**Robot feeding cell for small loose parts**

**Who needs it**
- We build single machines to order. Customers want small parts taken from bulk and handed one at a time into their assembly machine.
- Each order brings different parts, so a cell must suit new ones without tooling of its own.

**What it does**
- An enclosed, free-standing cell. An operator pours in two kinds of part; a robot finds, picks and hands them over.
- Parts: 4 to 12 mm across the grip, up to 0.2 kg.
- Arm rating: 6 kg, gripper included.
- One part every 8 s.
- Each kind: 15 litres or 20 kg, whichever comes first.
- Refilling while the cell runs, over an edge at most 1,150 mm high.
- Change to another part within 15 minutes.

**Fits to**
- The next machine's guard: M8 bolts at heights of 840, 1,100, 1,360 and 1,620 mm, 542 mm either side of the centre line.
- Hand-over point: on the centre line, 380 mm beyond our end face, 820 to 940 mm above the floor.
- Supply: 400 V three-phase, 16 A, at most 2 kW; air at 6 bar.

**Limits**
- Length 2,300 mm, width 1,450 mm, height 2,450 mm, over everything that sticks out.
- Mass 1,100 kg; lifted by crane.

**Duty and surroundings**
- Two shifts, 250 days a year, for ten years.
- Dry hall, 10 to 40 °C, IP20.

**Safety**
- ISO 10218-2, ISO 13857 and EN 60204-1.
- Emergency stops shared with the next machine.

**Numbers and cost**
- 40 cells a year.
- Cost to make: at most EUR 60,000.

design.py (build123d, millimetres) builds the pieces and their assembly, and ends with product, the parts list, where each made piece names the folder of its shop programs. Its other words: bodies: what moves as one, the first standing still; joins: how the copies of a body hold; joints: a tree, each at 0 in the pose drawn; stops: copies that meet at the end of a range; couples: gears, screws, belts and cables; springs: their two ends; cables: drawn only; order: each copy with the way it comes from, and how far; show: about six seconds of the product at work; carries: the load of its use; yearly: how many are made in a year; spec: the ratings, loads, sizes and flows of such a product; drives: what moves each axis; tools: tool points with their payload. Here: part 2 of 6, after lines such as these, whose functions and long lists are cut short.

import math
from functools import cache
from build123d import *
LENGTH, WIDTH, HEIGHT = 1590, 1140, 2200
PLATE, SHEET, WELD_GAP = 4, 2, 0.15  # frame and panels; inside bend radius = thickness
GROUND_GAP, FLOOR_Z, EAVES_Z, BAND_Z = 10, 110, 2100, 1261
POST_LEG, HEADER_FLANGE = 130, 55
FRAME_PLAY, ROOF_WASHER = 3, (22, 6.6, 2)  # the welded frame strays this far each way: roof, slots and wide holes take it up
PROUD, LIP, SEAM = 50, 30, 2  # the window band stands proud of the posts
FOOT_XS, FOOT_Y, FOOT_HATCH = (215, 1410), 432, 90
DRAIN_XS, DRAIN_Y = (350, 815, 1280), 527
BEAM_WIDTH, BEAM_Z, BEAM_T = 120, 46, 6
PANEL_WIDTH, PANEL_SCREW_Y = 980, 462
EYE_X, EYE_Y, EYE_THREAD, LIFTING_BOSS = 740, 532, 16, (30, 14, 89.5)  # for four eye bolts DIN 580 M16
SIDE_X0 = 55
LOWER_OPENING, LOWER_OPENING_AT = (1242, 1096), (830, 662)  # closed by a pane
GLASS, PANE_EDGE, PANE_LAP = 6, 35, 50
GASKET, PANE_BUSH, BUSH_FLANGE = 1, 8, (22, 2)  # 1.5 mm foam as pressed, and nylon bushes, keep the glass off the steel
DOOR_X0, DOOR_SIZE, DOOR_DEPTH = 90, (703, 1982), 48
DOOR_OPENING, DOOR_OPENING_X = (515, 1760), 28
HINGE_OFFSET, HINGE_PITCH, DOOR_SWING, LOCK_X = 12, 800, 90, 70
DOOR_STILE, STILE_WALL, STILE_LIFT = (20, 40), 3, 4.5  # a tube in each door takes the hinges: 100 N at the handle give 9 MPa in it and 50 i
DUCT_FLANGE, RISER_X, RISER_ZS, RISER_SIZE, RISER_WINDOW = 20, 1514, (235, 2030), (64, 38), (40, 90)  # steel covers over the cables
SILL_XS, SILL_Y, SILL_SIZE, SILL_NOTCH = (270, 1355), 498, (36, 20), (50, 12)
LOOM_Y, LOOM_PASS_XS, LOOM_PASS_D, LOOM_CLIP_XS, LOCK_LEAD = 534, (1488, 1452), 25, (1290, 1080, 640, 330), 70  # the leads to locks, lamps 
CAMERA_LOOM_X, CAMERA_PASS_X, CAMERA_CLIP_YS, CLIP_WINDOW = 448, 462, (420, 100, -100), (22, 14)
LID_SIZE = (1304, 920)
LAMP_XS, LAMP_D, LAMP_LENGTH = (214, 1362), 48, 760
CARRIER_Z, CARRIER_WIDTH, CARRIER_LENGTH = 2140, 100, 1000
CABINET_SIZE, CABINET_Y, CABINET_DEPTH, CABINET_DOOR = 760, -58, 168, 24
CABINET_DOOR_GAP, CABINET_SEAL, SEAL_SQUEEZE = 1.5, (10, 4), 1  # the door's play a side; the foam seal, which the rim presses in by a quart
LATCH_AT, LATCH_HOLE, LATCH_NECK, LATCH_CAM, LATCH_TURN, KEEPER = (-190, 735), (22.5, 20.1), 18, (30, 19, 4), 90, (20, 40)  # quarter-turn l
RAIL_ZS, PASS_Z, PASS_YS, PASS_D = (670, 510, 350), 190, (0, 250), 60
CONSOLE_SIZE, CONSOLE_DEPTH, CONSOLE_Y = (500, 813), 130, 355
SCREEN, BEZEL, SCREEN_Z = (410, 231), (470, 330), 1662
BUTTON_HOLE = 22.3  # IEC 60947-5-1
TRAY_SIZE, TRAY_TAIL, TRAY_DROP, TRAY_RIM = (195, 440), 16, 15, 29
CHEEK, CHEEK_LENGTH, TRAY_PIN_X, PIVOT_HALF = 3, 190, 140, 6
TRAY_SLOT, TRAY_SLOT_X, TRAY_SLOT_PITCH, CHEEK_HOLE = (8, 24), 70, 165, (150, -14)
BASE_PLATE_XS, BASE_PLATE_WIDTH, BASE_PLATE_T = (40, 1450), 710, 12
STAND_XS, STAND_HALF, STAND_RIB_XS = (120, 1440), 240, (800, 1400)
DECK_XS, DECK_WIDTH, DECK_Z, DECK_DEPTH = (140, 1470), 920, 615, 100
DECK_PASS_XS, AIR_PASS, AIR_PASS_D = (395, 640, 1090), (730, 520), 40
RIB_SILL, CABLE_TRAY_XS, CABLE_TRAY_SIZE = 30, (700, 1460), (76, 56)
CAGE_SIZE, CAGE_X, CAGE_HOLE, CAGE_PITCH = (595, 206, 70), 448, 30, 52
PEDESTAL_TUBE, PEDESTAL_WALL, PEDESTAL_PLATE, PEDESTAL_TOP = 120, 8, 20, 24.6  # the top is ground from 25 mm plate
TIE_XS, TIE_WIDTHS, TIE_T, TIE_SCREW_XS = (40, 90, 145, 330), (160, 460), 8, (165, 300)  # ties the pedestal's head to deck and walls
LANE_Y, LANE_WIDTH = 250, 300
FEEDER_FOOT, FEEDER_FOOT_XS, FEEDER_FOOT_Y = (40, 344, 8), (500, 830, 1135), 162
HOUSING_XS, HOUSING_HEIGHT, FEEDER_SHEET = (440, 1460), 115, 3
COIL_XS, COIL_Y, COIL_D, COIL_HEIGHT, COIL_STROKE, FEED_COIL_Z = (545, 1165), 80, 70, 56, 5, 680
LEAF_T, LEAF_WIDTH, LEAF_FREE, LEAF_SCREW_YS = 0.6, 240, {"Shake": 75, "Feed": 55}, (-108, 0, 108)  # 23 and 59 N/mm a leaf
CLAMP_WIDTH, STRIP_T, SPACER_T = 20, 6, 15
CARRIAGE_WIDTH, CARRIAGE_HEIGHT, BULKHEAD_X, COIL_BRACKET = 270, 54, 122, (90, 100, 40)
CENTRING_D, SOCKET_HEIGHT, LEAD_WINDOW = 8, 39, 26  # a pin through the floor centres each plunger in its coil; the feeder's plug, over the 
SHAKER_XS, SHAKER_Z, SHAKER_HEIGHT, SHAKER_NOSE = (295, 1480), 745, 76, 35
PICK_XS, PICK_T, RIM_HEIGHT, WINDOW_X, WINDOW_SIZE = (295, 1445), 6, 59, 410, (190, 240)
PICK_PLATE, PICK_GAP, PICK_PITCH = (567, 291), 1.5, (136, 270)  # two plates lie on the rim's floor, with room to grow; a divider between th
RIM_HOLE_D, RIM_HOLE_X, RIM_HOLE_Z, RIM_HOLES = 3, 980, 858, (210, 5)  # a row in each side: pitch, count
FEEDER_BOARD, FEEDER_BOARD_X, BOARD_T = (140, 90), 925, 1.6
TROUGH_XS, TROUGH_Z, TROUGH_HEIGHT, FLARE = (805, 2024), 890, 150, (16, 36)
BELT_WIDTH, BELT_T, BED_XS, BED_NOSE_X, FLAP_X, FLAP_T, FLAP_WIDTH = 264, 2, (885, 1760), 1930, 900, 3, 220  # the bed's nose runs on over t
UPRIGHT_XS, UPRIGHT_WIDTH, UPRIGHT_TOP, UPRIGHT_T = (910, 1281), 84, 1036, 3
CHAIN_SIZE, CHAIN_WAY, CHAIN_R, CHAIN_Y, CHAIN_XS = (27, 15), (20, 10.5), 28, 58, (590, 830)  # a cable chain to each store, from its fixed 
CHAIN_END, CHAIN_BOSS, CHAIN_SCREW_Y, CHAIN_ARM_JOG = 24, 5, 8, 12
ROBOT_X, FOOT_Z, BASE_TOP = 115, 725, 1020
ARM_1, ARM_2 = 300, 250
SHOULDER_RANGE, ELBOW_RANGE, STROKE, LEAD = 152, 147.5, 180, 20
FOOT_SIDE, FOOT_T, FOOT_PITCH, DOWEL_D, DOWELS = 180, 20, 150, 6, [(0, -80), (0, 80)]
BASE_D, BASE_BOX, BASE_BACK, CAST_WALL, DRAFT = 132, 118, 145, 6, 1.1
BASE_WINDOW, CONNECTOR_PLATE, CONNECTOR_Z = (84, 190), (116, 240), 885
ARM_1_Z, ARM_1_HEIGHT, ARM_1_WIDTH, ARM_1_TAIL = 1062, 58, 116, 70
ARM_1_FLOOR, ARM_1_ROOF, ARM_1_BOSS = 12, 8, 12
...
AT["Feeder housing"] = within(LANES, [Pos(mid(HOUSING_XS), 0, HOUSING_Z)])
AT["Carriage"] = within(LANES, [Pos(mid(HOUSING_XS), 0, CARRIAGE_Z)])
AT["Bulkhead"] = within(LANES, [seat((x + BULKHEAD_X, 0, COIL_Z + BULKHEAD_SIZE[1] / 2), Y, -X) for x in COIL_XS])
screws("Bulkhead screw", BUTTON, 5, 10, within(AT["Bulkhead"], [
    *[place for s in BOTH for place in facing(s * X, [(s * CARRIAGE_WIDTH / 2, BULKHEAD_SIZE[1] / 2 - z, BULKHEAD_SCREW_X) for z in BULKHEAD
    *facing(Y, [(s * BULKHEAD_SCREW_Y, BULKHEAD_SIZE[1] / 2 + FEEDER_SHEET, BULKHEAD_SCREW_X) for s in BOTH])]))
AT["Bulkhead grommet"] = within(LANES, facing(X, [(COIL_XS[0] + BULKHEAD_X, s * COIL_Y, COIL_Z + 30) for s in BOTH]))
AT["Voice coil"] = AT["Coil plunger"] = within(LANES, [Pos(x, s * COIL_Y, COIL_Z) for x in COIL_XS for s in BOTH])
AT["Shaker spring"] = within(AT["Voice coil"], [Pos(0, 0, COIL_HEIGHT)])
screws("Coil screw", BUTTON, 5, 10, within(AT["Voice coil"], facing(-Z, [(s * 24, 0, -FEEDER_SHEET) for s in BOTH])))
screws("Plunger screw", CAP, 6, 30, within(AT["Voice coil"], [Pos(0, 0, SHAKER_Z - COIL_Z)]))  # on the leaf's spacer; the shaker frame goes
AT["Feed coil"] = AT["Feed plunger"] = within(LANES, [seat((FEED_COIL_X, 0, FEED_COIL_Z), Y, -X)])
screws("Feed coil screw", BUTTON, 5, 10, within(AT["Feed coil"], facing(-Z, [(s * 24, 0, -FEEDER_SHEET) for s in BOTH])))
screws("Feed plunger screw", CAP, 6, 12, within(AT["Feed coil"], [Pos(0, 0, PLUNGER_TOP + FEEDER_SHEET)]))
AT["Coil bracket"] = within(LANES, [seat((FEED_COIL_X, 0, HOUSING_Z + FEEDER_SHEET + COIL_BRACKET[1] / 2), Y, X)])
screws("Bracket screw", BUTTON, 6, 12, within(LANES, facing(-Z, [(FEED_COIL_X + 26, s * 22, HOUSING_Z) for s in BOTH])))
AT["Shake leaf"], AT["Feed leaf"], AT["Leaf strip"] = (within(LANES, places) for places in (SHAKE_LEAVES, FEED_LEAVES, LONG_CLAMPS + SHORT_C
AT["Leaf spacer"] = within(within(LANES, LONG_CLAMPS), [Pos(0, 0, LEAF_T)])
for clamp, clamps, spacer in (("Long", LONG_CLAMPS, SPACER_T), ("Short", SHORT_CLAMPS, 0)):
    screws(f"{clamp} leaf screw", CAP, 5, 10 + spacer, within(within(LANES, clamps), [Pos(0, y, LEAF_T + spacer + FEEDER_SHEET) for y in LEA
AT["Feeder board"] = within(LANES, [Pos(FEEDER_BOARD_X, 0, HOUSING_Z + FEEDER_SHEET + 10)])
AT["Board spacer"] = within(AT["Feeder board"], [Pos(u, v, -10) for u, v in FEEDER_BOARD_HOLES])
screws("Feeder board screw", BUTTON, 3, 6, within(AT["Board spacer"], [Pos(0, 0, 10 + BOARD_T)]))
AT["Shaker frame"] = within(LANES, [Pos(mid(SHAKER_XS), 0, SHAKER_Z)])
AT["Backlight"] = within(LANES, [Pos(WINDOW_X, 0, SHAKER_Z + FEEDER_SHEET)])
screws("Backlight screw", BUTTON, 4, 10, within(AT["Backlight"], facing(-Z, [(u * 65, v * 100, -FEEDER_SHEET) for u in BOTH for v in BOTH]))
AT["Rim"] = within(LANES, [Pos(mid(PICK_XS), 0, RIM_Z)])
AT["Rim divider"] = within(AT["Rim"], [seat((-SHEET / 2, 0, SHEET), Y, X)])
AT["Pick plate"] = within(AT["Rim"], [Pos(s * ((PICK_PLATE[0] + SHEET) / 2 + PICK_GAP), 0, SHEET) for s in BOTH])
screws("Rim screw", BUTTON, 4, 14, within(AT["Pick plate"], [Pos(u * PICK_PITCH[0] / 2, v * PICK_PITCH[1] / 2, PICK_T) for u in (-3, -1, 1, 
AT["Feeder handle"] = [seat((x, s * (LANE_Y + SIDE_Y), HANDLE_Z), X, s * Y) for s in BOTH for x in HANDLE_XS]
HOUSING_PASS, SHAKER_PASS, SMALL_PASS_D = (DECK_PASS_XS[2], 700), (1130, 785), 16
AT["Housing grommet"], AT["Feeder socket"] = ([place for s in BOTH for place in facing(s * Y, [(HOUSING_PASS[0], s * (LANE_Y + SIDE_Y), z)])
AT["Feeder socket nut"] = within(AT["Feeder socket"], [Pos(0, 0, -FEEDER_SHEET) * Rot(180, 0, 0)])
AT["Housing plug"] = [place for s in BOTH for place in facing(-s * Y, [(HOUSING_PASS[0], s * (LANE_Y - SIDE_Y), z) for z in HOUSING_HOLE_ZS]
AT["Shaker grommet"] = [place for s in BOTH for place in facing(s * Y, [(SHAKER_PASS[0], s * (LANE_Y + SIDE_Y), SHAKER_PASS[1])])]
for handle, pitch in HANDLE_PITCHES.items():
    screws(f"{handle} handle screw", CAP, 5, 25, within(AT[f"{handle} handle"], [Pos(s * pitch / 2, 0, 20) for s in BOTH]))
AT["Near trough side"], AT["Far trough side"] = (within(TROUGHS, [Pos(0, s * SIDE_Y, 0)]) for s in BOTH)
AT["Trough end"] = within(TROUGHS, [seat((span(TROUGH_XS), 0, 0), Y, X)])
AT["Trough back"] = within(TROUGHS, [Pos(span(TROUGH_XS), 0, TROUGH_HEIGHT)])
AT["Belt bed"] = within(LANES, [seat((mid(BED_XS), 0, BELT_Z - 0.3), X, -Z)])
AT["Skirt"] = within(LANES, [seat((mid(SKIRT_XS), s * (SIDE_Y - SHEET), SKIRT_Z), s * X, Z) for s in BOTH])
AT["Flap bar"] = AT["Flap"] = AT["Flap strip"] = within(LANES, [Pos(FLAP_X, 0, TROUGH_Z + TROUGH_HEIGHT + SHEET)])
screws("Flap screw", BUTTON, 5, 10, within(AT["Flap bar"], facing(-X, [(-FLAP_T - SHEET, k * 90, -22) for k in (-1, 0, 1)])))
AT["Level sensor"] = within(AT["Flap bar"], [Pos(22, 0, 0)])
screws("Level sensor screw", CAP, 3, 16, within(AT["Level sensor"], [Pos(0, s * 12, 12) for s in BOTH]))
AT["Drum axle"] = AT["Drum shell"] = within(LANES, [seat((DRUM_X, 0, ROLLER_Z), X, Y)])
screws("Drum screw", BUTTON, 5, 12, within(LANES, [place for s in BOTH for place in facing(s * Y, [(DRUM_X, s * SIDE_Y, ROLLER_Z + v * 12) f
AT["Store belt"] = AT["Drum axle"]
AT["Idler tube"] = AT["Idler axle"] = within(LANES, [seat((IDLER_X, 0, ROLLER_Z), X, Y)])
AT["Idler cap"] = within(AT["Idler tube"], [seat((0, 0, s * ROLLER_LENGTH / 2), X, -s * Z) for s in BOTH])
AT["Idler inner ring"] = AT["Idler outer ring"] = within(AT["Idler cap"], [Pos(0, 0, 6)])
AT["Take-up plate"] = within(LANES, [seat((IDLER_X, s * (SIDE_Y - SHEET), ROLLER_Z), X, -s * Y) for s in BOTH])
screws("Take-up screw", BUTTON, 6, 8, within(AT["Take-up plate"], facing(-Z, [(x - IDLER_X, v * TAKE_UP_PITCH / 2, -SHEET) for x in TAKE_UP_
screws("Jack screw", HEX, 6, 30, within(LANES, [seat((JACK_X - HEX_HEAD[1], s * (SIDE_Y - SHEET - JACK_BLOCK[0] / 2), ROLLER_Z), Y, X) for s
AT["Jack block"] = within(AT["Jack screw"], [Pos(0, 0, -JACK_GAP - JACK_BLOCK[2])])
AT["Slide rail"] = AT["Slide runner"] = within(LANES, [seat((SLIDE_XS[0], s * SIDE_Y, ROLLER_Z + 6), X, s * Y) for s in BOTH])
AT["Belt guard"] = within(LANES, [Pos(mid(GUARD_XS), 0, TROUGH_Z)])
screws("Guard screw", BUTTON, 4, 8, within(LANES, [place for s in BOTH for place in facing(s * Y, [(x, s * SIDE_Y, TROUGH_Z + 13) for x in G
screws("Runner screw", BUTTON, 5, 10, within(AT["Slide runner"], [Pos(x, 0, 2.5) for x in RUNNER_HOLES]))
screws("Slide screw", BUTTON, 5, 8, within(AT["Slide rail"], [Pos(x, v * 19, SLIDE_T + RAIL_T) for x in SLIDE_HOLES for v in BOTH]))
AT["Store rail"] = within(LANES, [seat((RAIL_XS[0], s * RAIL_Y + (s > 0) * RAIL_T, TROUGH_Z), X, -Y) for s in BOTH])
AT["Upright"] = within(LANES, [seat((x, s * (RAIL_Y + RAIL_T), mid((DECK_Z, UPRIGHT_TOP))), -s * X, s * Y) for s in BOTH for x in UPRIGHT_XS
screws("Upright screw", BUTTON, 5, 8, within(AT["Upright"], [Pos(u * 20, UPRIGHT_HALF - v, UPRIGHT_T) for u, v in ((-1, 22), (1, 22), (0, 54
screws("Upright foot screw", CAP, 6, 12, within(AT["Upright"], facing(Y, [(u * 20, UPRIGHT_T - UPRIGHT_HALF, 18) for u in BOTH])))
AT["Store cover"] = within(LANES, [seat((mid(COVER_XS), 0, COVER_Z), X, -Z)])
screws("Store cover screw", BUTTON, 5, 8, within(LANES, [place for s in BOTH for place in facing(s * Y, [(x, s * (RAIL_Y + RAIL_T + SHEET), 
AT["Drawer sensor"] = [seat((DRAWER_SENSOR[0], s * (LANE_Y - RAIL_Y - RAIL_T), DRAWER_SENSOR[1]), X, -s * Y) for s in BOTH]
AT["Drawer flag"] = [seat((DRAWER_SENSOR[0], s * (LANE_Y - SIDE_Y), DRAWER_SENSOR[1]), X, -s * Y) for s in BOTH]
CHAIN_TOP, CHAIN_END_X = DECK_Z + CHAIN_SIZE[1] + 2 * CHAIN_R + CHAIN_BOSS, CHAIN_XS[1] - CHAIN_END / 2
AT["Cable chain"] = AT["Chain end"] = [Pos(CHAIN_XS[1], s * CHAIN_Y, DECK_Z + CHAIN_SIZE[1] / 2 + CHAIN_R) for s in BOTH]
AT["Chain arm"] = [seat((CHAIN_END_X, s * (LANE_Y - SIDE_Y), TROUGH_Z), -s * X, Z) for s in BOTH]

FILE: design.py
screws("Chain end screw", BUTTON, 4, 6, facing(Z, [(CHAIN_END_X, s * CHAIN_Y + v * CHAIN_SCREW_Y, CHAIN_TOP + SHEET) for s in BOTH for v in BOTH]))

# Cable ways: a tray through the stand, a cover inside the door sill, one up the far right post, then the far header and the camera carrier
AT["Cable tray"] = [Pos(mid(CABLE_TRAY_XS), 0, STAND_Z + RIB_SILL)]
AT["Sill duct"] = [Pos(mid(SILL_XS), SILL_Y, FLOOR_Z)]
AT["Riser duct"] = [seat((RISER_X, INNER_Y, mid(RISER_ZS)), Z, -Y)]
WAY_SCREWS = {"Sill duct-1": within(AT["Sill duct"], [Pos(u * (span(SILL_XS) / 2 - 30), -SILL_SIZE[0] / 2 - 11, SHEET) for u in (-1, 0, 1)]),
              "Riser duct-1": within(AT["Riser duct"], [Pos(u * 700, s * (RISER_SIZE[0] / 2 + 11), SHEET) for u in (-1, 0, 1) for s in BOTH]),
              **{f"Cable chain-{k + 1}": facing(Z, [(CHAIN_XS[0] - 10, s * CHAIN_Y + v * CHAIN_SCREW_Y, DECK_Z + SHEET) for v in BOTH]) for k, s in enumerate(BOTH)}}
screws("Cable way screw", BUTTON, 4, 6, sum(WAY_SCREWS.values(), []))
LOOM_Z, LOCK_LEAD_XS = EAVES_Z + PLATE, [MID_X + s * LOCK_X + LOCK_LEAD for s in BOTH]
AT["Loom grommet"] = [Pos(x, LOOM_Y, LOOM_Z) for x in (*LOOM_PASS_XS, *LOCK_LEAD_XS)]
AT["Camera grommet"] = [Pos(CAMERA_PASS_X, s * LANE_Y, CARRIER_Z + SHEET) for s in BOTH]
CLIPS = {"Far header-1": [Pos(x, LOOM_Y, LOOM_Z) for x in LOOM_CLIP_XS], "Camera carrier-1": [seat((CAMERA_LOOM_X, y, CARRIER_Z + SHEET), Y, Z) for y in CAMERA_CLIP_YS],
         **{f"Chain arm-{k + 1}": within([arm], [seat((0, CHAIN_ARM_JOG + SHEET, z), Z, Y) for z in (-115, -65)]) for k, arm in enumerate(AT["Chain arm"])}}
AT["Cable clip"] = sum(CLIPS.values(), [])

# Sheet takes its screws in self-clinching nuts (the hard stainless kind in 304). Nuts: what goes into them, how far under it they lie, their sheets
GLAZED = GASKET + GLASS + BUSH_FLANGE[1] + SHEET
CLINCHED = {f"{row} nut": (f"{row} screw", depth, *sheets) for row, depth, *sheets in (
    ("Lid", 2 * SHEET, "Roof"), ("Lamp", 3 + SHEET, "Lamp carrier"), ("Camera", 5 + SHEET, "Camera carrier"),
    ("Lower frame", PLATE + SHEET, "Near left post", "Near right post"), ("Window frame", PLATE + SHEET, "Window frame"), ("End frame", PLATE + SHEET, "End frame"),
    ("Side pane", GLAZED, "Window frame"), ("End pane", GLAZED, "End frame"), ("Door pane", GLAZED, "Door"),
    ("Hinge base", 6 + PLATE, "Far left post", "Far right post"), ("Door handle", 20 + SHEET, "Door"),
    ("Console", 2 * SHEET, "Console"), ("Cheek", CHEEK + SHEET, "Console"), ("Tray handle", 20 + SHEET, "Tray"),
    ("Cabinet", 2 * SHEET, "End wall"), ("Cabinet hinge", 6 + SHEET, "Cabinet"), ("DIN rail", 1 + SHEET, "Mounting plate"), ("Earth", 1 + SHEET, "Mounting plate"),
    ("Base plate", BASE_PLATE_T + PLATE, "Floor pan"), ("Deck", 2 * PLATE, "Near stand wall", "Far stand wall"), ("Upright foot", UPRIGHT_T + PLATE, "Deck"),
    ("Feeder foot", FEEDER_FOOT[2] + PLATE, "Deck"), ("Bracket", 2 * FEEDER_SHEET, "Coil bracket"), ("Feeder handle", 20 + FEEDER_SHEET, "Feeder housing"), ("Rim", SHEET + PICK_T + FEEDER_SHEET, "Shaker frame"),
    ("Bulkhead", 2 * FEEDER_SHEET, "Bulkhead"), ("Runner", 2.5 + 2 * SHEET, "Belt bed"), ("Guard", 2 * SHEET, "Belt guard"), ("Flap", FLAP_T + 2 * SHEET, "Flap bar"), ("Level sensor", 12 + SHEET, "Flap bar"))}
CLINCHED |= {"Spacer nut": ("Mounting spacer", 2 * SHEET, "End wall")}
THREAD = {"Mounting spacer": 5, **{row: d for row, (_, d, _) in SCREW.items()}}
NUT_SIZE = {nut: THREAD[row] for nut, (row, *_) in CLINCHED.items()}
for nut, (row, depth, *_) in CLINCHED.items():
    AT[nut] = within(AT[row], [Pos(0, 0, -depth) * Rot(180, 0, 0)])

# Arm: frames on the shoulder, elbow and quill axes, at floor level
SHOULDER = seat((ROBOT_X, 0, 0), -X, Z)
ELBOW = SHOULDER * Pos(ARM_1, 0, 0)
WRIST = ELBOW * Pos(ARM_2, 0, 0)
AT["Base"] = [SHOULDER * Pos(0, 0, FOOT_Z)]
AT["Base washer"] = within(AT["Base"], [Pos(u * FOOT_PITCH / 2, v * FOOT_PITCH / 2, FOOT_T) for u in BOTH for v in BOTH])
screws("Base screw", CAP, 8, 40, within(AT["Base washer"], [Pos(0, 0, 1.6)]))
AT["Base dowel"] = within(AT["Base"], [Pos(*dowel, -10) for dowel in DOWELS])
AT["Connector plate"] = [SHOULDER * seat((-BASE_BACK, 0, CONNECTOR_Z), -Y, -X)]
screws("Connector plate screw", BUTTON, 4, 10, within(AT["Connector plate"], [Pos(u * 50, v * 110, SHEET) for u in BOTH for v in (-1, 0, 1)]))
AT["Power socket"], AT["Signal socket"] = (within(AT["Connector plate"], [Pos(s * 20, -62, SHEET)]) for s in BOTH)
AT["Socket nut"] = within(AT["Power socket"] + AT["Signal socket"], [Pos(0, 0, -SHEET) * Rot(180, 0, 0)])
AT["Base air port"] = within(AT["Connector plate"], [Pos(s * 12, -12, SHEET) for s in BOTH])
AT["Base port nut"] = within(AT["Base air port"], [Pos(0, 0, -SHEET) * Rot(180, 0, 0)])
AT["Battery"] = within(AT["Connector plate"], [seat((0, 60, 0), X, -Z)])
screws("Battery screw", BUTTON, 3, 6, within(AT["Battery"], facing(-Z, [(s * 20, 0, -SHEET) for s in BOTH])))
MODULES = [SHOULDER * Pos(0, 0, SHOULDER_Z), ELBOW * seat((0, 0, ELBOW_Z), X, -Z)]
for part in ("Motor housing", "End bell", "Stator", "Rotor", "Rotor shaft", "Shaft seal", "Encoder ring", "Encoder head", "Cable tube", "Tube guide", "Wave spring"):
    AT[part] = MODULES
REDUCER_PARTS = ("circular spline", "bearing outer ring", "bearing inner ring", "flexspline", "wave generator", "output seal", "tube seal")
for joint, module in zip(("Shoulder", "Elbow"), MODULES):
    for part in REDUCER_PARTS:
        AT[f"{joint} {part}"] = [module]
AT["Reducer O-ring"] = within(MODULES, [Pos(0, 0, 0.6)])
AT["Rotor inner ring"] = AT["Rotor outer ring"] = within(MODULES, [Pos(0, 0, FRONT_BEARING_Z), Pos(0, 0, REAR_BEARING_Z)])
screws("Reducer screw", CAP, 5, 45, within(MODULES, facing(Z, circle(REDUCER_PCD, 8, 24.5, 22.5))))
screws("Output screw", CAP, 6, 16, within(MODULES, facing(Z, circle(OUTPUT_PCD, OUTPUT_SCREWS, REDUCER_HEIGHT + 8, 180 / OUTPUT_SCREWS))))
screws("End bell screw", CAP, 3, 16, within(MODULES, facing(-Z, circle(BELL_PCD, 4, -MOTOR_LENGTH - BELL_T, 45))))
screws("Encoder screw", CAP, 3, 25, within(MODULES, facing(-Z, circle(ENCODER_PCD, 3, ENCODER_Z - GUIDE_T, 60))))
screws("Wave set screw", GRUB, 4, 6, within(within(MODULES, [Rot(0, 0, a) for a in WAVE_SCREW_ANGLES]), facing(X, [(WAVE_FLAT + 6, 0, mid((WAVE_HUB[1], WAVE_ZS[1])))])))
AT["Inner arm"] = [SHOULDER * Pos(0, 0, ARM_1_Z)]
AT["Arm cap"] = [SHOULDER * Pos(0, 0, ARM_1_TOP - CAP_T)]
screws("Arm cap screw", SUNK, 3, 8, within(AT["Arm cap"], facing(Z, circle(79, 3, CAP_T, 60))))
AT["Arm hatch"] = [SHOULDER * Pos(mid(HATCH_XS), 0, ARM_1_Z)]
screws("Arm hatch screw", BUTTON, 3, 10, within(AT["Arm hatch"], facing(-Z, [(u * 65, v * (HATCH_WIDTH / 2 + 6), 0) for u in (-1, 0, 1) for v in BOTH])))
STOP_ANGLE = 2 + math.degrees(2 * math.asin((BUMPER_D + STOP_HEAD) / 4 / BUMPER_R))  # the elbow's screw head meets a bumper 2 degrees past the range
AT["Shoulder bumper"] = [SHOULDER * Pos(-STOP_PIN_R, 0, BASE_TOP), SHOULDER * seat((STOP_PIN_R, 0, ARM_1_Z + STOP_SINK), X, -Z)]

AT["Elbow bumper"] = [ELBOW * Rot(0, 0, s * (180 - ELBOW_RANGE - STOP_ANGLE)) * seat((BUMPER_R, 0, ARM_2_Z), X, -Z) for s in BOTH]
screws("Stop screw", CAP, 10, 16, [ELBOW * Pos(-BUMPER_R, 0, ARM_1_TOP - STOP_SINK)])
AT["Outer arm"] = [ELBOW * Pos(0, 0, ARM_2_Z)]
AT["Spline nut ring"] = AT["Spline nut"] = AT["Nut housing"] = [WRIST * Pos(0, 0, FLOOR_2)]
AT["Screw nut ring"] = AT["Screw nut"] = [WRIST * Pos(0, 0, SCREW_SEAT)]
screws("Spline ring screw", CAP, 4, 16, within(AT["Spline nut"], facing(Z, circle(NUT_PCD, 6, 7))))
screws("Screw ring screw", CAP, 4, 16, within(AT["Screw nut"], facing(Z, circle(NUT_PCD, 6, 6))))
NUT_HOUSING_ANGLES = (-95, -30, 30, 95)
screws("Nut housing screw", CAP, 5, 16, within([WRIST * Rot(0, 0, a) for a in NUT_HOUSING_ANGLES], facing(-Z, [(NUT_HOUSING_PCD / 2, 0, ARM_2_Z + 2)])))
AT["Spline pulley"] = [WRIST * Pos(0, 0, SPLINE_FACE)]
AT["Screw pulley"] = [WRIST * Pos(0, 0, SCREW_FACE - PULLEY_HEIGHTS["Lift"])]
screws("Spline pulley screw", CAP, 4, 20, within(AT["Spline pulley"], facing(Z, circle(PULLEY_PCD, 6, PULLEY_WEB))))
screws("Screw pulley screw", CAP, 4, 20, within(AT["Screw pulley"], facing(-Z, circle(PULLEY_PCD, 6))))
for axis, x, post, large in (("Roll", ROLL_X, ROLL_POST, "Spline pulley"), ("Lift", LIFT_X, LIFT_POST, "Screw pulley")):
    teeth_z = AT[large][0].position.Z + PULLEY_FLANGE
    AT[f"{axis} post"] = [ELBOW * Pos(x + u * POST_PITCH[0] / 2, v * POST_PITCH[1] / 2, FLOOR_2) for u in BOTH for v in BOTH]
    plate = [ELBOW * Pos(x, 0, FLOOR_2 + post)]
    AT["Motor plate"] = AT.get("Motor plate", []) + plate
    AT[f"{axis} motor"] = AT[f"{axis} shaft"] = AT[f"{axis} encoder"] = within(plate, [Pos(0, 0, MOTOR_PLATE[2])])
    AT[f"{axis} pinion"] = [ELBOW * seat((x, 0, teeth_z + PULLEY_HEIGHTS[axis]), X, -Z)]
    AT[f"{axis} belt"] = [ELBOW * Pos(x, 0, teeth_z + (PULLEY_HEIGHTS[axis] - PULLEY_FLANGE - BELT_WIDTHS[axis]) / 2)]
    screws(f"{axis} plate screw", CAP, 4, 12, within(AT[f"{axis} post"], [Pos(0, 0, post + MOTOR_PLATE[2])]))
    screws(f"{axis} motor screw", BUTTON, 4, 12, within(plate, facing(-Z, circle(SERVO_PCD, 4, 0, 45))))
SERVO_SHAFT = {"Roll": 10, "Lift": 8}
for axis, bears, length in (("Roll", KEY_TOP, 4), ("Lift", SERVO_SHAFT["Lift"] / 2 - 0.5, 6)):  # on the key, on the flat
    screws(f"{axis} set screw", GRUB, 4, length, within(AT[f"{axis} pinion"], facing(X, [(bears + length, 0, -PULLEY_HUB / 2)])))
AT["Roll gearhead"], AT["Roll brake"], AT["Lift brake"] = AT["Roll motor"], AT["Roll motor"], AT["Lift motor"]
AT["Quill"] = [WRIST * Pos(0, 0, QUILL_Z)]
COLLAR_D, COLLAR_HEIGHT = 32, 9
LOWER_BUFFER_Z, UPPER_BUFFER_Z = FLOOR_2 + SPLINE_NUT_ZS[0] - OVERRUN - BUFFER, SCREW_SEAT + SCREW_NUT_ZS[1] + STROKE + OVERRUN
AT["Quill buffer"] = [WRIST * Pos(0, 0, z) for z in (LOWER_BUFFER_Z, UPPER_BUFFER_Z)]
AT["Quill collar"] = [WRIST * Pos(0, 0, z) for z in (LOWER_BUFFER_Z - COLLAR_HEIGHT, UPPER_BUFFER_Z + BUFFER)]
AT["Arm board"] = [ELBOW * Pos(ARM_BOARD_X, 0, FLOOR_2 + LIFT_POST)]
AT["Arm board post"] = [ELBOW * Pos(ARM_BOARD_X, s * ARM_BOARD_PITCH / 2, FLOOR_2) for s in BOTH]
screws("Arm board screw", BUTTON, 4, 8, within(AT["Arm board post"], [Pos(0, 0, LIFT_POST + BOARD_T)]))
AT["Front cover"] = AT["Rear cover"] = [ELBOW * Pos(0, 0, SEAM_Z)]
COVER_TAB_Z, COVER_TAB = -11, (16, 7)
for cover, xs in (("Front", (54, 130)), ("Rear", (-28, 20))):
    screws(f"{cover} cover screw", BUTTON, 3, 10, [place for s in BOTH for place in within(AT["Front cover"], facing(s * Y, [(x, s * (ARM_2_TAIL_R - 0.15), COVER_TAB_Z) for x in xs]))])
    AT[f"{cover} cover insert"] = within(AT[f"{cover} cover screw"], [Pos(0, 0, -CAST_WALL - 0.2)])
PORT_HEIGHT = COVER_CREST[3][1]
AT["Arm air port"] = within(AT["Front cover"], [Pos(206, s * 26, PORT_HEIGHT) for s in BOTH])
AT["Brake button"], AT["Arm lamp"] = (within(AT["Front cover"], [Pos(160, s * 35, PORT_HEIGHT)]) for s in BOTH)
AT["Arm port nut"] = within(AT["Arm air port"] + AT["Brake button"] + AT["Arm lamp"], [Pos(0, 0, -COVER_WALL) * Rot(180, 0, 0)])

# Earth: a pressed-in stud, a lug and a nut on each housing that has mains or motor cables in it
BONDS = {"Cabinet": (seat((INNER_X, 120, 120), Z, X), SHEET), "Cabinet door": (seat((CABINET_FACE, 160, 120), Z, -X), SHEET),
         "Floor pan": (seat((1320, 385, FLOOR_Z - PLATE), X, Z), PLATE), "Far stand wall": (seat((1380, STAND_HALF - PLATE, 200), X, Y), PLATE),
         "Connector plate": (AT["Connector plate"][0] * seat((-28, 26, SHEET), -Y, -Z), SHEET)}
AT["Bond stud"] = [place for place, _ in BONDS.values()]
AT["Bond lug"], AT["Bond nut"] = ([place * Pos(0, 0, t + z) for place, t in BONDS.values()] for z in (0, 1))
# Each casting of the arm takes its lugs under a screw, on a bare spot; the inner arm has two, for the lead that comes and the lead that goes on
BASE_LUG, ARM_2_LUG = AT["Base"][0] * seat((*BASE_EARTH, FOOT_T), -Y, Z), AT["Outer arm"][0] * seat((*ARM_2_EARTH, ARM_2_FLOOR + 2), Y, Z)
ARM_1_LUG = SHOULDER * seat((*EARTH_BOSS[:2], ARM_1_TOP - ARM_1_ROOF - EARTH_BOSS[2]), -X, -Z)
AT["Arm earth lug"] = [BASE_LUG, ARM_1_LUG, ARM_1_LUG * seat((0, 0, 1), -X, Z), ARM_2_LUG]
screws("Arm earth screw", CAP, 5, 10, [lug * Pos(0, 0, count) for lug, count in ((BASE_LUG, 1), (ARM_1_LUG, 2), (ARM_2_LUG, 1))])

# Gripper
AT["Gripper adapter"] = AT["Quill"]
AT["Gripper"] = within(AT["Quill"], [Pos(0, 0, -ADAPTER_FLANGE[1])])
AT["Jaw"] = within(AT["Gripper"], [Rot(0, 0, a) * Pos(JAW_X, 0, -GRIPPER_HEIGHT) for a in (0, 180)])
AT["Finger"] = within(AT["Jaw"], [seat((0, 0, -JAW_HEIGHT), X, -Z)])
screws("Adapter set screw", GRUB, 5, 6, within(AT["Quill"], facing(X, [(QUILL_D / 2 - 1 + 6, 0, z) for z in (6, 14)])))
screws("Gripper screw", CAP, 3, 12, within(AT["Quill"], facing(Z, [(u * 19.5, v * 6, 0) for u in BOTH for v in BOTH])))
screws("Finger screw", CAP, 3, 8, within(AT["Finger"], [Pos(FINGER_SCREW_X, 0, 4)]))


# ---------------------------------------------------------------- features
def bent(path, t):
    """The section of a sheet t thick that lies left of path, with bends of inside radius t."""
    face = [Vector(*p) for p in path]
    ways = [(b - a).normalized() for a, b in zip(face, face[1:])]
    lefts = [Z.cross(w) for w in ways]
    back = [face[0] + lefts[0] * t, *(p + (m + n) * (t / (1 + m.dot(n))) for p, m, n in zip(face[1:], lefts, lefts[1:])), face[-1] + lefts[-1] * t]
    with BuildSketch() as section:
        with BuildLine():
            Polyline(*face, *back[::-1], close=True)
        make_face()
        for k in range(1, len(face) - 1):
            outer, inner = (face[k], back[k]) if ways[k - 1].cross(ways[k]).Z > 0 else (back[k], face[k])
            fillet(section.vertices().sort_by_distance(outer)[0], 2 * t)
            fillet(section.vertices().sort_by_distance(inner)[0], t)
    return section.sketch


def fold(path, t, plane, start, end):
    """Adds a folded sheet, from start to end along the plane's normal."""
    extrude(plane.offset(start) * bent(path, t), amount=end - start, dir=plane.z_dir)

def pan(size, depth, t, sides=(1, 1, 1, 1), lips=(0, 0), closed=False):
    """Adds a pan with its face on z = 0. sides: flanges at -x, +x, -y, +y; lips: on the x and y flanges, outward if negative;
    closed: the flanges meet edge to edge, and the corners are welded and ground."""
    for axis, plane in ((0, Plane.XZ), (1, Plane.YZ)):
        half, other, lip = size[axis] / 2, size[1 - axis] / 2, lips[axis]
        top = depth - t * (lip < 0)
        flange = [(half, top), (half - lip, top)][: 2 if lip else 1]
        path = [(-u, v) for u, v in flange[::-1]] * sides[2 * axis] + [(-half, 0), (half, 0)] + flange * sides[2 * axis + 1]
        low, high = -other + 2 * t * sides[2 - 2 * axis], other - 2 * t * sides[3 - 2 * axis]
        if len(path) > 2:
            fold(path, t, plane, *((low, high) if axis else (-high, -low)))
        for s in (s for s in BOTH if closed and sides[2 * axis + (s > 0)]):
            across, along = sorted((s * (half - t), s * half)), about(2 * (other - t - WELD_GAP))
            block(*((along, across) if axis else (across, along)), (2 * t, depth))


def flipped(path, side):
    """The path for the +1 side, or its mirror image for the -1 side."""
    return path if side > 0 else [(-u, v) for u, v in path[::-1]]


def seen_from(piece, row):
    """The places of a row of copies, in the piece's own frame."""
    places = within([home.inverse() for home in AT[piece]], AT[row])
    return list({tuple(round(v, 2) + 0 for v in p.position): p for p in places}.values())


def bores(piece, row, d, depth, above=0.5):
    """A hole under each copy of a row."""
    with Locations(*[place * Pos(0, 0, above) for place in seen_from(piece, row)]):
        Cylinder(d / 2, depth + above, align=DOWN, mode=Mode.SUBTRACT)


def clear(piece, *rows):
    for row in rows:
        bores(piece, row, CLEAR[SCREW[row][1]], SCREW[row][2])


def slotted(piece, *rows):
    """A level slot under each screw of a row, one size wider than its clearance hole."""
    for row in rows:
        _, d, length = SCREW[row]
        level = [seat(place.position, Z.cross(Plane(place).z_dir), Plane(place).z_dir) for place in AT[row]]
        with BuildSketch(*[Plane(AT[piece][0].inverse() * place) for place in level]) as slots:
            SlotCenterToCenter(2 * FRAME_PLAY, CLEAR[d + 1])
        extrude(slots.sketch, amount=-length, mode=Mode.SUBTRACT)


def tapped(piece, *rows, past=2):
    for row in rows:
        bores(piece, row, SCREW[row][1], SCREW[row][2] + past)


def clinched(piece):
    for nut, (_, _, *sheets) in CLINCHED.items():
        if piece in sheets:
            bores(piece, nut, CLINCH[NUT_SIZE[nut]][0], PLATE + 1)


def bonded(piece):
    place, t = BONDS[piece]
    with Locations(AT[piece][0].inverse() * place):
        Cylinder(2.5, t, align=UP, mode=Mode.SUBTRACT)


def blind_tapped(piece, row):
    """Thread to two pitches past the screw's tip, core hole two pitches further."""
    _, d, length = SCREW[row]
    bores(piece, row, d, length + 2 * PITCH[d])
    bores(piece, row, d - PITCH[d], length + 4 * PITCH[d])


def opening(piece, point, size, r=5):
    """A round or rectangular cut-out in a panel's face, round a point of the cell."""
    at = (AT[piece][0].inverse() * Pos(point)).position
    with BuildSketch(Plane.XY.offset(-1)) as cut:
        with Locations((at.X, at.Y)):
            RectangleRounded(*size, r) if isinstance(size, tuple) else Circle(size / 2)
    extrude(cut.sketch, amount=8, mode=Mode.SUBTRACT)


def turned(*points, mode=Mode.ADD):
    """Adds a body of revolution about z from (diameter, z) points; a third number breaks that corner."""
    with BuildSketch(Plane.XZ) as section:
        with BuildLine():
            Polyline(*[(p[0] / 2, p[1]) for p in points], close=True)
        make_face()
        for d, z, size in (p for p in points if len(p) == 3):
            chamfer(section.vertices().sort_by_distance((d / 2, z, 0))[0], size)
    revolve(section.sketch, Axis.Z, mode=mode)


def ring(outer, bore, z0, z1, mode=Mode.ADD):
    turned((bore, z0), (outer, z0), (outer, z1), (bore, z1), mode=mode)


def block(xs, ys, zs, r=0, mode=Mode.ADD):
    with BuildSketch(Plane.XY.offset(zs[0])) as plan:
        with Locations((mid(xs), mid(ys))):
            RectangleRounded(span(xs), span(ys), r) if r else Rectangle(span(xs), span(ys))
    extrude(plan.sketch, amount=span(zs), mode=mode)


def pins(points, d, z0, z1, mode=Mode.SUBTRACT):
    with Locations(*[(p[0], p[1], z0) for p in points]):
        Cylinder(d / 2, z1 - z0, align=UP, mode=mode)


def hexagon(flats, z0, z1, mode=Mode.ADD):
    with BuildSketch(Plane.XY.offset(z0)) as plan:
        RegularPolygon(flats / 2, 6, major_radius=False)
    extrude(plan.sketch, amount=z1 - z0, mode=mode)


def about(size):
    return (-size / 2, size / 2)


CUT, ORIGIN = Mode.SUBTRACT, [(0, 0)]


# ---------------------------------------------------------------- cabin
def make_floor_pan():
    with BuildPart() as part:
        pan((LENGTH - 2 * PLATE, WIDTH - 2 * PLATE), FLOOR_Z - GROUND_GAP, PLATE)
        for foot in AT["Foot"]:
            opening("Floor pan", foot.position, FOOT_HATCH)
        for x in DRAIN_XS:
            for s in BOTH:
                opening("Floor pan", (x, s * DRAIN_Y, 0), 11)
        tapped("Floor pan", "Guard lock screw", "Cable way screw")
        clinched("Floor pan")
        bonded("Floor pan")
    return part.part


def make_foot_beam():
    with BuildPart() as part:
        pan((BEAM_WIDTH, WIDTH - 30), FLOOR_Z - PLATE - BEAM_Z, BEAM_T, (1, 1, 0, 0))
        pins([(0, s * FOOT_Y) for s in BOTH], CLEAR[16], 0, BEAM_T)
    return part.part


def make_post(name):
    with BuildPart() as part:
        fold([(0, POST_LEG), (0, 0), (POST_LEG, 0)], PLATE, Plane.XY, 0, HEIGHT - 3 * SHEET - GROUND_GAP)
        tapped(name, "Lower panel screw", "Upper panel screw", "End wall screw", "Cable way screw")
        clinched(name)
        for row, floating in (("Window frame screw", "Near left post"), ("End frame screw", "Near right post")):  # one post places a frame, the other has slots
            slotted(name, row) if name == floating else clear(name, row)
        bores(name, "Docking hole", CLEAR[8], PLATE + 1)
    return part.part


def make_header(name):
    half = MID_X - 2 * PLATE if name != "End header" else INNER_Y - HEADER_FLANGE - 1
    height = HEIGHT - SHEET - EAVES_Z
    with BuildPart() as part:
        fold([(HEADER_FLANGE, height), (0, height), (0, 0), (HEADER_FLANGE, 0)], PLATE, Plane.YZ, -half, half)
        tapped(name, "Guard lock screw")
        bores(name, "Roof washer", CLEAR[6] + 2 * FRAME_PLAY, PLATE + 1)
        bores(name, "Loom grommet", LOOM_PASS_D, PLATE + 1)
        clear(name, "Lifting plug")
    return part.part


def make_lifting_boss():  # welded between a header's flanges
    d, bore, length = LIFTING_BOSS
    with BuildPart() as part:
        ring(d, bore, -length, 0)
        pins(ORIGIN, EYE_THREAD, -2 * EYE_THREAD, 0)
    return part.part


def make_cabinet_sole():
    half, ear, reach = CABINET_SIZE / 2 + 1, 65, CABINET_DEPTH - CABINET_DOOR
    with BuildPart() as part:
        with BuildSketch():
            Polygon((0, -half), (PLATE + 0.5, -half), (PLATE + 0.5, -half - ear), (10, -half - ear), (70, -half), (reach, -half), (reach, half), (70, half), (10, half + ear), (0, half + ear), align=None)
        extrude(amount=PLATE)
    return part.part


def make_roof():
    with BuildPart() as part:
        pan([size + 2 * (SHEET + FRAME_PLAY) + 1 for size in (LENGTH, WIDTH)], HEIGHT - EAVES_Z, SHEET)
        opening("Roof", (MID_X, 0, HEIGHT), (LID_SIZE[0] - 50, LID_SIZE[1] - 50), 10)
        bores("Roof", "Roof stud", 6, 1, above=SHEET + 1)
        bores("Roof", "Lifting plug", CLEAR[EYE_THREAD] + 2 * FRAME_PLAY, SHEET + 1)
        clinched("Roof")
    return part.part


def make_roof_lid():
    with BuildPart() as part:
        block(about(LID_SIZE[0]), about(LID_SIZE[1]), (0, SHEET), 10)
        clear("Roof lid", "Lid screw")
    return part.part


def make_carrier(name):
    web, height = CARRIER_WIDTH - LAMP_D / 2, HEIGHT - SHEET - CARRIER_Z
    with BuildPart() as part:
        fold([(-LAMP_D / 2, 0), (web, 0), (web, height), (web - LIP, height)], SHEET, Plane.XZ, *about(CARRIER_LENGTH))
        bores(name, "Camera grommet", SMALL_PASS_D, SHEET + 1)
        clinched(name)
    return part.part


def make_wall(name):
    with BuildPart() as part:
        pan((PANEL_WIDTH, span(WALL_ZS[name])), LIP, SHEET)
        slotted(name, "Lower panel screw", "Upper panel screw", "End wall screw")
        if name == "Lower left panel":
            for row, d in (("Link socket", 25.5), ("Network socket", 25.5), ("Docking switch", 18.5)):
                opening(name, AT[row][0].position, d)
        if name == "End wall":
            for s in BOTH:
                opening(name, (INNER_X, s * LANE_Y, TROUGH_Z + TROUGH_HEIGHT / 2), (LANE_WIDTH + 2 * FLARE[0] + 10, TROUGH_HEIGHT + 12))
            for y in PASS_YS:
                opening(name, (INNER_X, y, PASS_Z), PASS_D)
            opening(name, AT["Air inlet"][0].position, 18.5)
            clinched(name)
    return part.part


def make_lower_frame():
    with BuildPart() as part:
        pan((LENGTH - SIDE_X0, span(LOWER_ZS)), PROUD, SHEET, lips=(LIP, 0))
        opening("Lower frame", AT["Lower pane"][0].position, LOWER_OPENING, 12)
        slotted("Lower frame", "Lower frame screw")
        bores("Lower frame", "Access plug", SMALL_PASS_D, SHEET + 1)
        bores("Lower frame", "Lower pane stud", 5, 1, above=SHEET + 1)
    return part.part


def make_window_frame():
    with BuildPart() as part:
        pan((LENGTH - SIDE_X0, BAND_HEIGHT), PROUD, SHEET, lips=(LIP, 0))
        opening("Window frame", AT["Side pane"][0].position, SIDE_OPENING)
        clinched("Window frame")
    return part.part


def make_end_frame():
    with BuildPart() as part:
        pan((WIDTH + 2 * PROUD, BAND_HEIGHT), PROUD, SHEET, lips=(0, LIP))
        opening("End frame", AT["End pane"][0].position, END_OPENING)
        opening("End frame", CONSOLE_PASS, PASS_D)
        clinched("End frame")
        clear("End frame", "Console screw")
    return part.part


def make_corner_strip():
    with BuildPart() as part:
        Box(PROUD - 2 * SHEET, BAND_HEIGHT - 2 * LIP - 1, SHEET, align=UP)
    return part.part


def make_door():
    with BuildPart() as part:
        pan(DOOR_SIZE, DOOR_DEPTH, SHEET, closed=True)
        opening("Door", AT["Door pane"][0].position, DOOR_OPENING)
        clinched("Door")
        clear("Door", "Hinge leaf screw")
        bores("Door", "Lock target stud", 5, 1, above=SHEET + 1)
    return part.part


STILE_LENGTH = DOOR_SIZE[1] - 2 * (SHEET + WELD_GAP)


def make_door_stile():  # welded along the hinges' flange, and to the top and bottom ones
    with BuildPart() as part:
        with BuildSketch():
            RectangleRounded(*DOOR_STILE, 2 * STILE_WALL)
            RectangleRounded(*(size - 2 * STILE_WALL for size in DOOR_STILE), STILE_WALL, mode=CUT)
        extrude(amount=STILE_LENGTH / 2, both=True)
        tapped("Door stile", "Hinge leaf screw")
    return part.part


def make_riser_duct():
    half, height = RISER_SIZE[0] / 2, RISER_SIZE[1]
    with BuildPart() as part:
        fold([(-half - DUCT_FLANGE, 0), (-half, 0), (-half, height), (half, height), (half, 0), (half + DUCT_FLANGE, 0)], SHEET, Plane.YZ, *about(span(RISER_ZS)))
        x = CONSOLE_PASS[2] - mid(RISER_ZS)
        block((x - RISER_WINDOW[1] / 2, x + RISER_WINDOW[1] / 2), about(RISER_WINDOW[0]), (height, height + SHEET), 10, CUT)  # the console's cables leave here
        clear("Riser duct", "Cable way screw")
    return part.part


def make_sill_duct():
    half, height = SILL_SIZE[0] / 2, SILL_SIZE[1]
    with BuildPart() as part:
        fold([(-half - DUCT_FLANGE, 0), (-half, 0), (-half, height), (half, height), (half, 0)], SHEET, Plane.YZ, *about(span(SILL_XS)))
        with Locations(*[(x - mid(SILL_XS), half, 0) for x in LOCK_LEAD_XS]):  # the leads of the locks leave here
            Box(SILL_NOTCH[0], 3 * SHEET, SILL_NOTCH[1], align=UP, mode=CUT)
        clear("Sill duct", "Cable way screw")
    return part.part


def make_console():
    with BuildPart() as part:
        pan(CONSOLE_SIZE, CONSOLE_DEPTH, SHEET, lips=(0, 56))
        opening("Console", AT["Panel PC"][0].position, (BEZEL[0] - 40, BEZEL[1] - 40))
        for button in AT["Button"] + AT["Stop button"]:
            opening("Console", button.position, BUTTON_HOLE)
        with Locations(seat((-165, CONSOLE_SIZE[1] / 2, 70), X, -Y)):  # for a signal tower
            Cylinder(BUTTON_HOLE / 2, SHEET, align=UP, mode=CUT)
            with PolarLocations(24, 4, 45):
                Cylinder(2.25, SHEET, align=UP, mode=CUT)
        clinched("Console")
        clear("Console", "Panel PC screw")
    return part.part


def make_cheek(name, side):
    with BuildPart() as part:
        path = [(CHEEK_LENGTH, CHEEK), (0, CHEEK), (0, -28)]
        fold(path if side > 0 else [(u, -v) for u, v in path[::-1]], CHEEK, Plane.XY, -36, 28)
        with BuildSketch(Plane.XZ):
            Polygon((0, -36), (60, -36), (80, -24), (CHEEK_LENGTH, -24), (CHEEK_LENGTH, -14), (TRAY_PIN_X + 10, 28), (TRAY_PIN_X - 10, 28), (TRAY_PIN_X - 20, 20), (0, 20), align=None)
            with Locations(CHEEK_HOLE):
                Circle(CLEAR[4] / 2, mode=CUT)
        extrude(amount=40, both=True, mode=Mode.INTERSECT)
        clear(name, "Cheek screw", "Pivot base screw", "Tray stop screw")
    return part.part


def make_tray():
    with BuildPart() as part:
        pan(TRAY_SIZE, TRAY_RIM, SHEET, (0, 1, 1, 1))
        with BuildSketch():
            with Locations((TRAY_SLOT_X, 0)), GridLocations(0, TRAY_SLOT_PITCH, 1, 3):
                RectangleRounded(*TRAY_SLOT, 1)
        extrude(amount=SHEET, mode=CUT)
        clear("Tray", "Pivot disc screw")
        clinched("Tray")
    return part.part


def make_cabinet():
    with BuildPart() as part:
        pan((CABINET_SIZE, CABINET_SIZE), CABINET_DEPTH, SHEET, closed=True)
        for y in PASS_YS:
            opening("Cabinet", (INNER_X, y, PASS_Z), PASS_D)
        clear("Cabinet", "Cabinet screw")
        clinched("Cabinet")
        bonded("Cabinet")
        bores("Cabinet", "Mounting spacer", CLEAR[5], 5)
        bores("Cabinet", "Main switch", BUTTON_HOLE, 5)
        bores("Cabinet", "Mains gland", 25.5, 5)
    return part.part


def latch_plan(play):
    """The usual cut-out for a quarter-turn lock: a round hole with two flats."""
    with BuildSketch() as plan:
        Circle((LATCH_HOLE[0] - play) / 2)
        Rectangle(2 * LATCH_HOLE[0], LATCH_HOLE[1] - play, mode=Mode.INTERSECT)
    return plan.sketch


def make_latch_keeper():  # spot welded under the cabinet's top
    with BuildPart() as part:
        fold([(0, -KEEPER[0]), (0, 0), (-KEEPER[0] - 2 * SHEET, 0)], SHEET, Plane.XZ, *about(KEEPER[1]))
    return part.part


def make_cabinet_door():
    side = CABINET_SIZE + 2 * (CABINET_DOOR_GAP + SHEET)
    with BuildPart() as part:
        pan((side, side), CABINET_DOOR, SHEET, closed=True)
        bores("Cabinet door", "Cabinet leaf stud", 4, 1, above=SHEET + 1)
        extrude(seen_from("Cabinet door", "Latch housing")[0] * latch_plan(0), amount=-SHEET, mode=CUT)
        bonded("Cabinet door")
    return part.part


def make_cabinet_seal():  # an angle of foam in the door, over the cabinet's rim
    outside, inside = about(CABINET_SIZE + 2 * CABINET_DOOR_GAP), about(CABINET_SIZE - 2 * CABINET_SEAL[0])
    with BuildPart() as part:
        block(outside, outside, (SHEET, CABINET_DOOR))
        fillet(part.edges().group_by(Axis.Z)[0], SHEET)
        block(about(CABINET_SIZE), about(CABINET_SIZE), (SHEET + CABINET_SEAL[1], CABINET_DOOR), mode=CUT)
        block(inside, inside, (SHEET, CABINET_DOOR), mode=CUT)
    return part.part


def make_mounting_plate():
    with BuildPart() as part:
        block(about(MOUNTING_SIZE[0]), about(MOUNTING_SIZE[1]), (0, SHEET), 5)
        clear("Mounting plate", "Mounting screw")
        clinched("Mounting plate")
    return part.part


# ---------------------------------------------------------------- stand
def make_base_plate():
    with BuildPart() as part:
        block(about(span(BASE_PLATE_XS)), about(BASE_PLATE_WIDTH), (0, BASE_PLATE_T), 10)
        clear("Base plate", "Base plate screw")
        tapped("Base plate", "Pedestal screw", "Controller screw", past=6)
    return part.part


def make_stand_wall(name, side):
    height = DECK_Z - PLATE - STAND_Z
    with BuildPart() as part:
        fold(flipped([(0, 0), (0, height), (-50, height)], side), PLATE, Plane.YZ, *about(span(STAND_XS)))
        with Locations((CAGE_X - mid(STAND_XS), 0, 0)):  # the controller's air passes here
            Box(CAGE_SIZE[0] - 80, 20, CAGE_SIZE[1] - 16, align=UP, mode=CUT)
        tapped(name, "Cage screw", "Air screw")
        clear(name, "Tie screw")
        clinched(name)
        if side > 0:
            bores(name, "Wall grommet", AIR_PASS_D, PLATE + 1)
            bonded(name)
    return part.part


def make_stand_rib():
    with BuildPart() as part:
        block(about(2 * (STAND_HALF - PLATE)), (0, DECK_Z - STAND_Z - 30), (0, PLATE))
        block(about(300), (RIB_SILL, 380), (0, PLATE), 40, CUT)
    return part.part


def make_cable_tray():
    with BuildPart() as part:
        pan((span(CABLE_TRAY_XS), CABLE_TRAY_SIZE[0]), CABLE_TRAY_SIZE[1], SHEET, (0, 0, 1, 1))
    return part.part


def make_deck():
    with BuildPart() as part:
        pan((span(DECK_XS), DECK_WIDTH), DECK_DEPTH, PLATE, (0, 1, 1, 1), closed=True)
        opening("Deck", (ROBOT_X, 0, DECK_Z), (PEDESTAL_TUBE + 20, PEDESTAL_TUBE + 20), 10)
        for x in DECK_PASS_XS:
            opening("Deck", (x, 0, DECK_Z), PASS_D)
        clear("Deck", "Deck screw", "Tie screw")
        tapped("Deck", "Cable way screw")
        clinched("Deck")
    return part.part


def make_cage():
    with BuildPart() as part:
        pan(CAGE_SIZE[:2], CAGE_SIZE[2], SHEET, (1, 1, 0, 1), (-22, 0))
        with BuildSketch():
            with Locations((-10, 8)), GridLocations(CAGE_PITCH, CAGE_PITCH, 9, 3):
                RectangleRounded(CAGE_HOLE, CAGE_HOLE, 2)
        extrude(amount=SHEET, mode=CUT)
        clear("Cage", "Cage screw")
    return part.part


def make_pedestal_foot():
    with BuildPart() as part:
        block(about(150), about(270), (0, PEDESTAL_PLATE), 10)
        pins(ORIGIN, 40, 0, PEDESTAL_PLATE)  # vents the tube
        clear("Pedestal foot", "Pedestal screw")
    return part.part


def make_pedestal_tube():
    with BuildPart() as part:
        with BuildSketch():
            RectangleRounded(PEDESTAL_TUBE, PEDESTAL_TUBE, 2 * PEDESTAL_WALL)
            RectangleRounded(PEDESTAL_TUBE - 2 * PEDESTAL_WALL, PEDESTAL_TUBE - 2 * PEDESTAL_WALL, PEDESTAL_WALL, mode=CUT)
        extrude(amount=FOOT_Z - STAND_Z - PEDESTAL_PLATE - PEDESTAL_TOP)
    return part.part


def make_pedestal_tie():
    edge = [(x - ROBOT_X, TIE_WIDTHS[k // 2] / 2) for k, x in enumerate(TIE_XS)]
    with BuildPart() as part:
        with BuildSketch() as plan:
            Polygon(*[(x, -y) for x, y in edge], *edge[::-1], align=None)
            fillet(plan.vertices(), 8)
            RectangleRounded(PEDESTAL_TUBE + 2 * WELD_GAP, PEDESTAL_TUBE + 2 * WELD_GAP, 2 * PEDESTAL_WALL, mode=CUT)
        extrude(amount=TIE_T)
        pins([tuple(p.position) for p in seen_from("Pedestal tie", "Pedestal screw") if p.position.X > 0], 22, 0, TIE_T)  # for the key
        tapped("Pedestal tie", "Tie screw")
    return part.part


def make_pedestal_top():
    with BuildPart() as part:
        block(about(FOOT_SIDE), about(FOOT_SIDE), (0, PEDESTAL_TOP), 12)
        tapped("Pedestal top", "Base screw", past=8)
        pins(DOWELS, DOWEL_D - PRESS, 0, PEDESTAL_TOP)
    return part.part


# ---------------------------------------------------------------- feeder
def make_feeder_foot():
    with BuildPart() as part:
        block(about(FEEDER_FOOT[0]), about(FEEDER_FOOT[1]), (0, FEEDER_FOOT[2]), 5)
        clear("Feeder foot", "Feeder foot screw")
    return part.part


def make_feeder_housing():
    with BuildPart() as part:
        pan((span(HOUSING_XS), LANE_WIDTH), HOUSING_HEIGHT, FEEDER_SHEET, closed=True)
        clear("Feeder housing", "Long leaf screw", "Bracket screw")
        clinched("Feeder housing")
        bores("Feeder housing", "Board spacer", 3, 5)
        bores("Feeder housing", "Housing plug", SMALL_PASS_D, 5)
    return part.part


def make_carriage():
    with BuildPart() as part:
        pan((CARRIAGE_LENGTH, CARRIAGE_WIDTH), CARRIAGE_HEIGHT, FEEDER_SHEET)
        block(about(CARRIAGE_LENGTH), about(CARRIAGE_WIDTH - 4 * FEEDER_SHEET), (CARRIAGE_END, CARRIAGE_HEIGHT), mode=CUT)
        opening("Carriage", AT["Feeder board"][0].position + (10, 0, 0), (FEEDER_BOARD[0] + 50, FEEDER_BOARD[1] + 20), 10)
        opening("Carriage", AT["Coil bracket"][0].position, (2 * COIL_BRACKET[2] + 20, COIL_BRACKET[0] + 20), 10)
        clear("Carriage", "Coil screw", "Short leaf screw", "Bulkhead screw")
        bores("Carriage", "Voice coil", CENTRING_D + 2, FEEDER_SHEET + 1)
        bores("Carriage", "Feeder socket", LEAD_WINDOW, 30)
    return part.part


def make_bulkhead():  # a pan: the top flange clamps a leaf, the others are screwed to the carriage
    with BuildPart() as part:
        pan(BULKHEAD_SIZE, BULKHEAD_X - LEAF_PITCH["Shake"] + CLAMP_WIDTH / 2, FEEDER_SHEET)
        clear("Bulkhead", "Short leaf screw", "Feed plunger screw")
        clinched("Bulkhead")
        bores("Bulkhead", "Bulkhead grommet", SMALL_PASS_D, 5)
    return part.part


def make_coil_bracket():
    with BuildPart() as part:
        pan(COIL_BRACKET[:2], COIL_BRACKET[2], FEEDER_SHEET, (1, 1, 1, 0), closed=True)
        clear("Coil bracket", "Feed coil screw")
        bores("Coil bracket", "Feed coil", CENTRING_D + 2, FEEDER_SHEET + 1)
        clinched("Coil bracket")
    return part.part


def make_leaf(name):
    with BuildPart() as part:
        block((-CLAMP_WIDTH / 2, LEAF_PITCH[name] + CLAMP_WIDTH / 2), about(LEAF_WIDTH), (0, LEAF_T), 3)
        pins([(x, y) for x in (0, LEAF_PITCH[name]) for y in LEAF_SCREW_YS], CLEAR[5], 0, LEAF_T)
        if name == "Shake":
            pins([(0, s * COIL_Y) for s in BOTH], CLEAR[6], 0, LEAF_T)
    return part.part


def make_clamp_bar(zs, hole):
    with BuildPart() as part:
        block(about(CLAMP_WIDTH), about(LEAF_WIDTH), zs)
        pins([(0, y) for y in LEAF_SCREW_YS], hole, *zs)
        pins([(0, s * COIL_Y) for s in BOTH], CLEAR[6], *zs)
    return part.part


def make_shaker_frame():
    end, bend = span(SHAKER_XS) / 2, 2 * FEEDER_SHEET
    with BuildPart() as part:
        pan((span(SHAKER_XS), LANE_WIDTH), SHAKER_HEIGHT, FEEDER_SHEET, (0, 0, 1, 1), (0, 25))
        with BuildSketch(Plane.XZ):  # rounded below at the front, and above at the rear
            for x, z, corner in ((SHAKER_NOSE - end, bend + SHAKER_NOSE, Align.MAX), (end - SHAKER_NOSE, SHAKER_HEIGHT - bend - SHAKER_NOSE, Align.MIN)):
                with Locations((x, z)):
                    Rectangle(2 * SHAKER_NOSE, 2 * SHAKER_NOSE, align=corner)
                    Circle(SHAKER_NOSE, mode=CUT)
        extrude(amount=LANE_WIDTH, both=True, mode=CUT)
        clear("Shaker frame", "Backlight screw", "Long leaf screw")
        bores("Shaker frame", "Plunger screw", HEADS[CAP][6] + 3, 0, above=FEEDER_SHEET + 1)
        clinched("Shaker frame")
        bores("Shaker frame", "Shaker grommet", SMALL_PASS_D, 5)
    return part.part


def make_pick_plate():
    with BuildPart() as part:
        with BuildSketch():
            RectangleRounded(*PICK_PLATE, 1)
            with GridLocations(*PICK_PITCH, 2, 2):
                Circle(CLEAR[4] / 2, mode=CUT)
            with GridLocations(3 * PICK_PITCH[0], PICK_PITCH[1], 2, 2):
                SlotCenterToCenter(2, CLEAR[4], mode=CUT)
        extrude(amount=PICK_T)
    return part.part


def make_rim():
    with BuildPart() as part:
        pan((span(PICK_XS), LANE_WIDTH), RIM_HEIGHT, SHEET, closed=True)
        opening("Rim", AT["Backlight"][0].position, WINDOW_SIZE, 8)
        with BuildSketch(Plane.XZ):
            with Locations((RIM_HOLE_X - mid(PICK_XS), RIM_HOLE_Z - RIM_Z)), GridLocations(RIM_HOLES[0], 0, RIM_HOLES[1], 1):
                Circle(RIM_HOLE_D / 2)
        extrude(amount=LANE_WIDTH, both=True, mode=CUT)
        clear("Rim", "Rim screw")
    return part.part


def make_rim_divider():  # behind the belt's discharge: no part gets under the store
    with BuildPart() as part:
        block(about(LANE_WIDTH - 2 * SHEET), (0, RIM_HEIGHT - SHEET), (0, SHEET))
        chamfer(part.edges().filter_by(Axis.Z).group_by(Axis.Y)[0], SHEET)
    return part.part
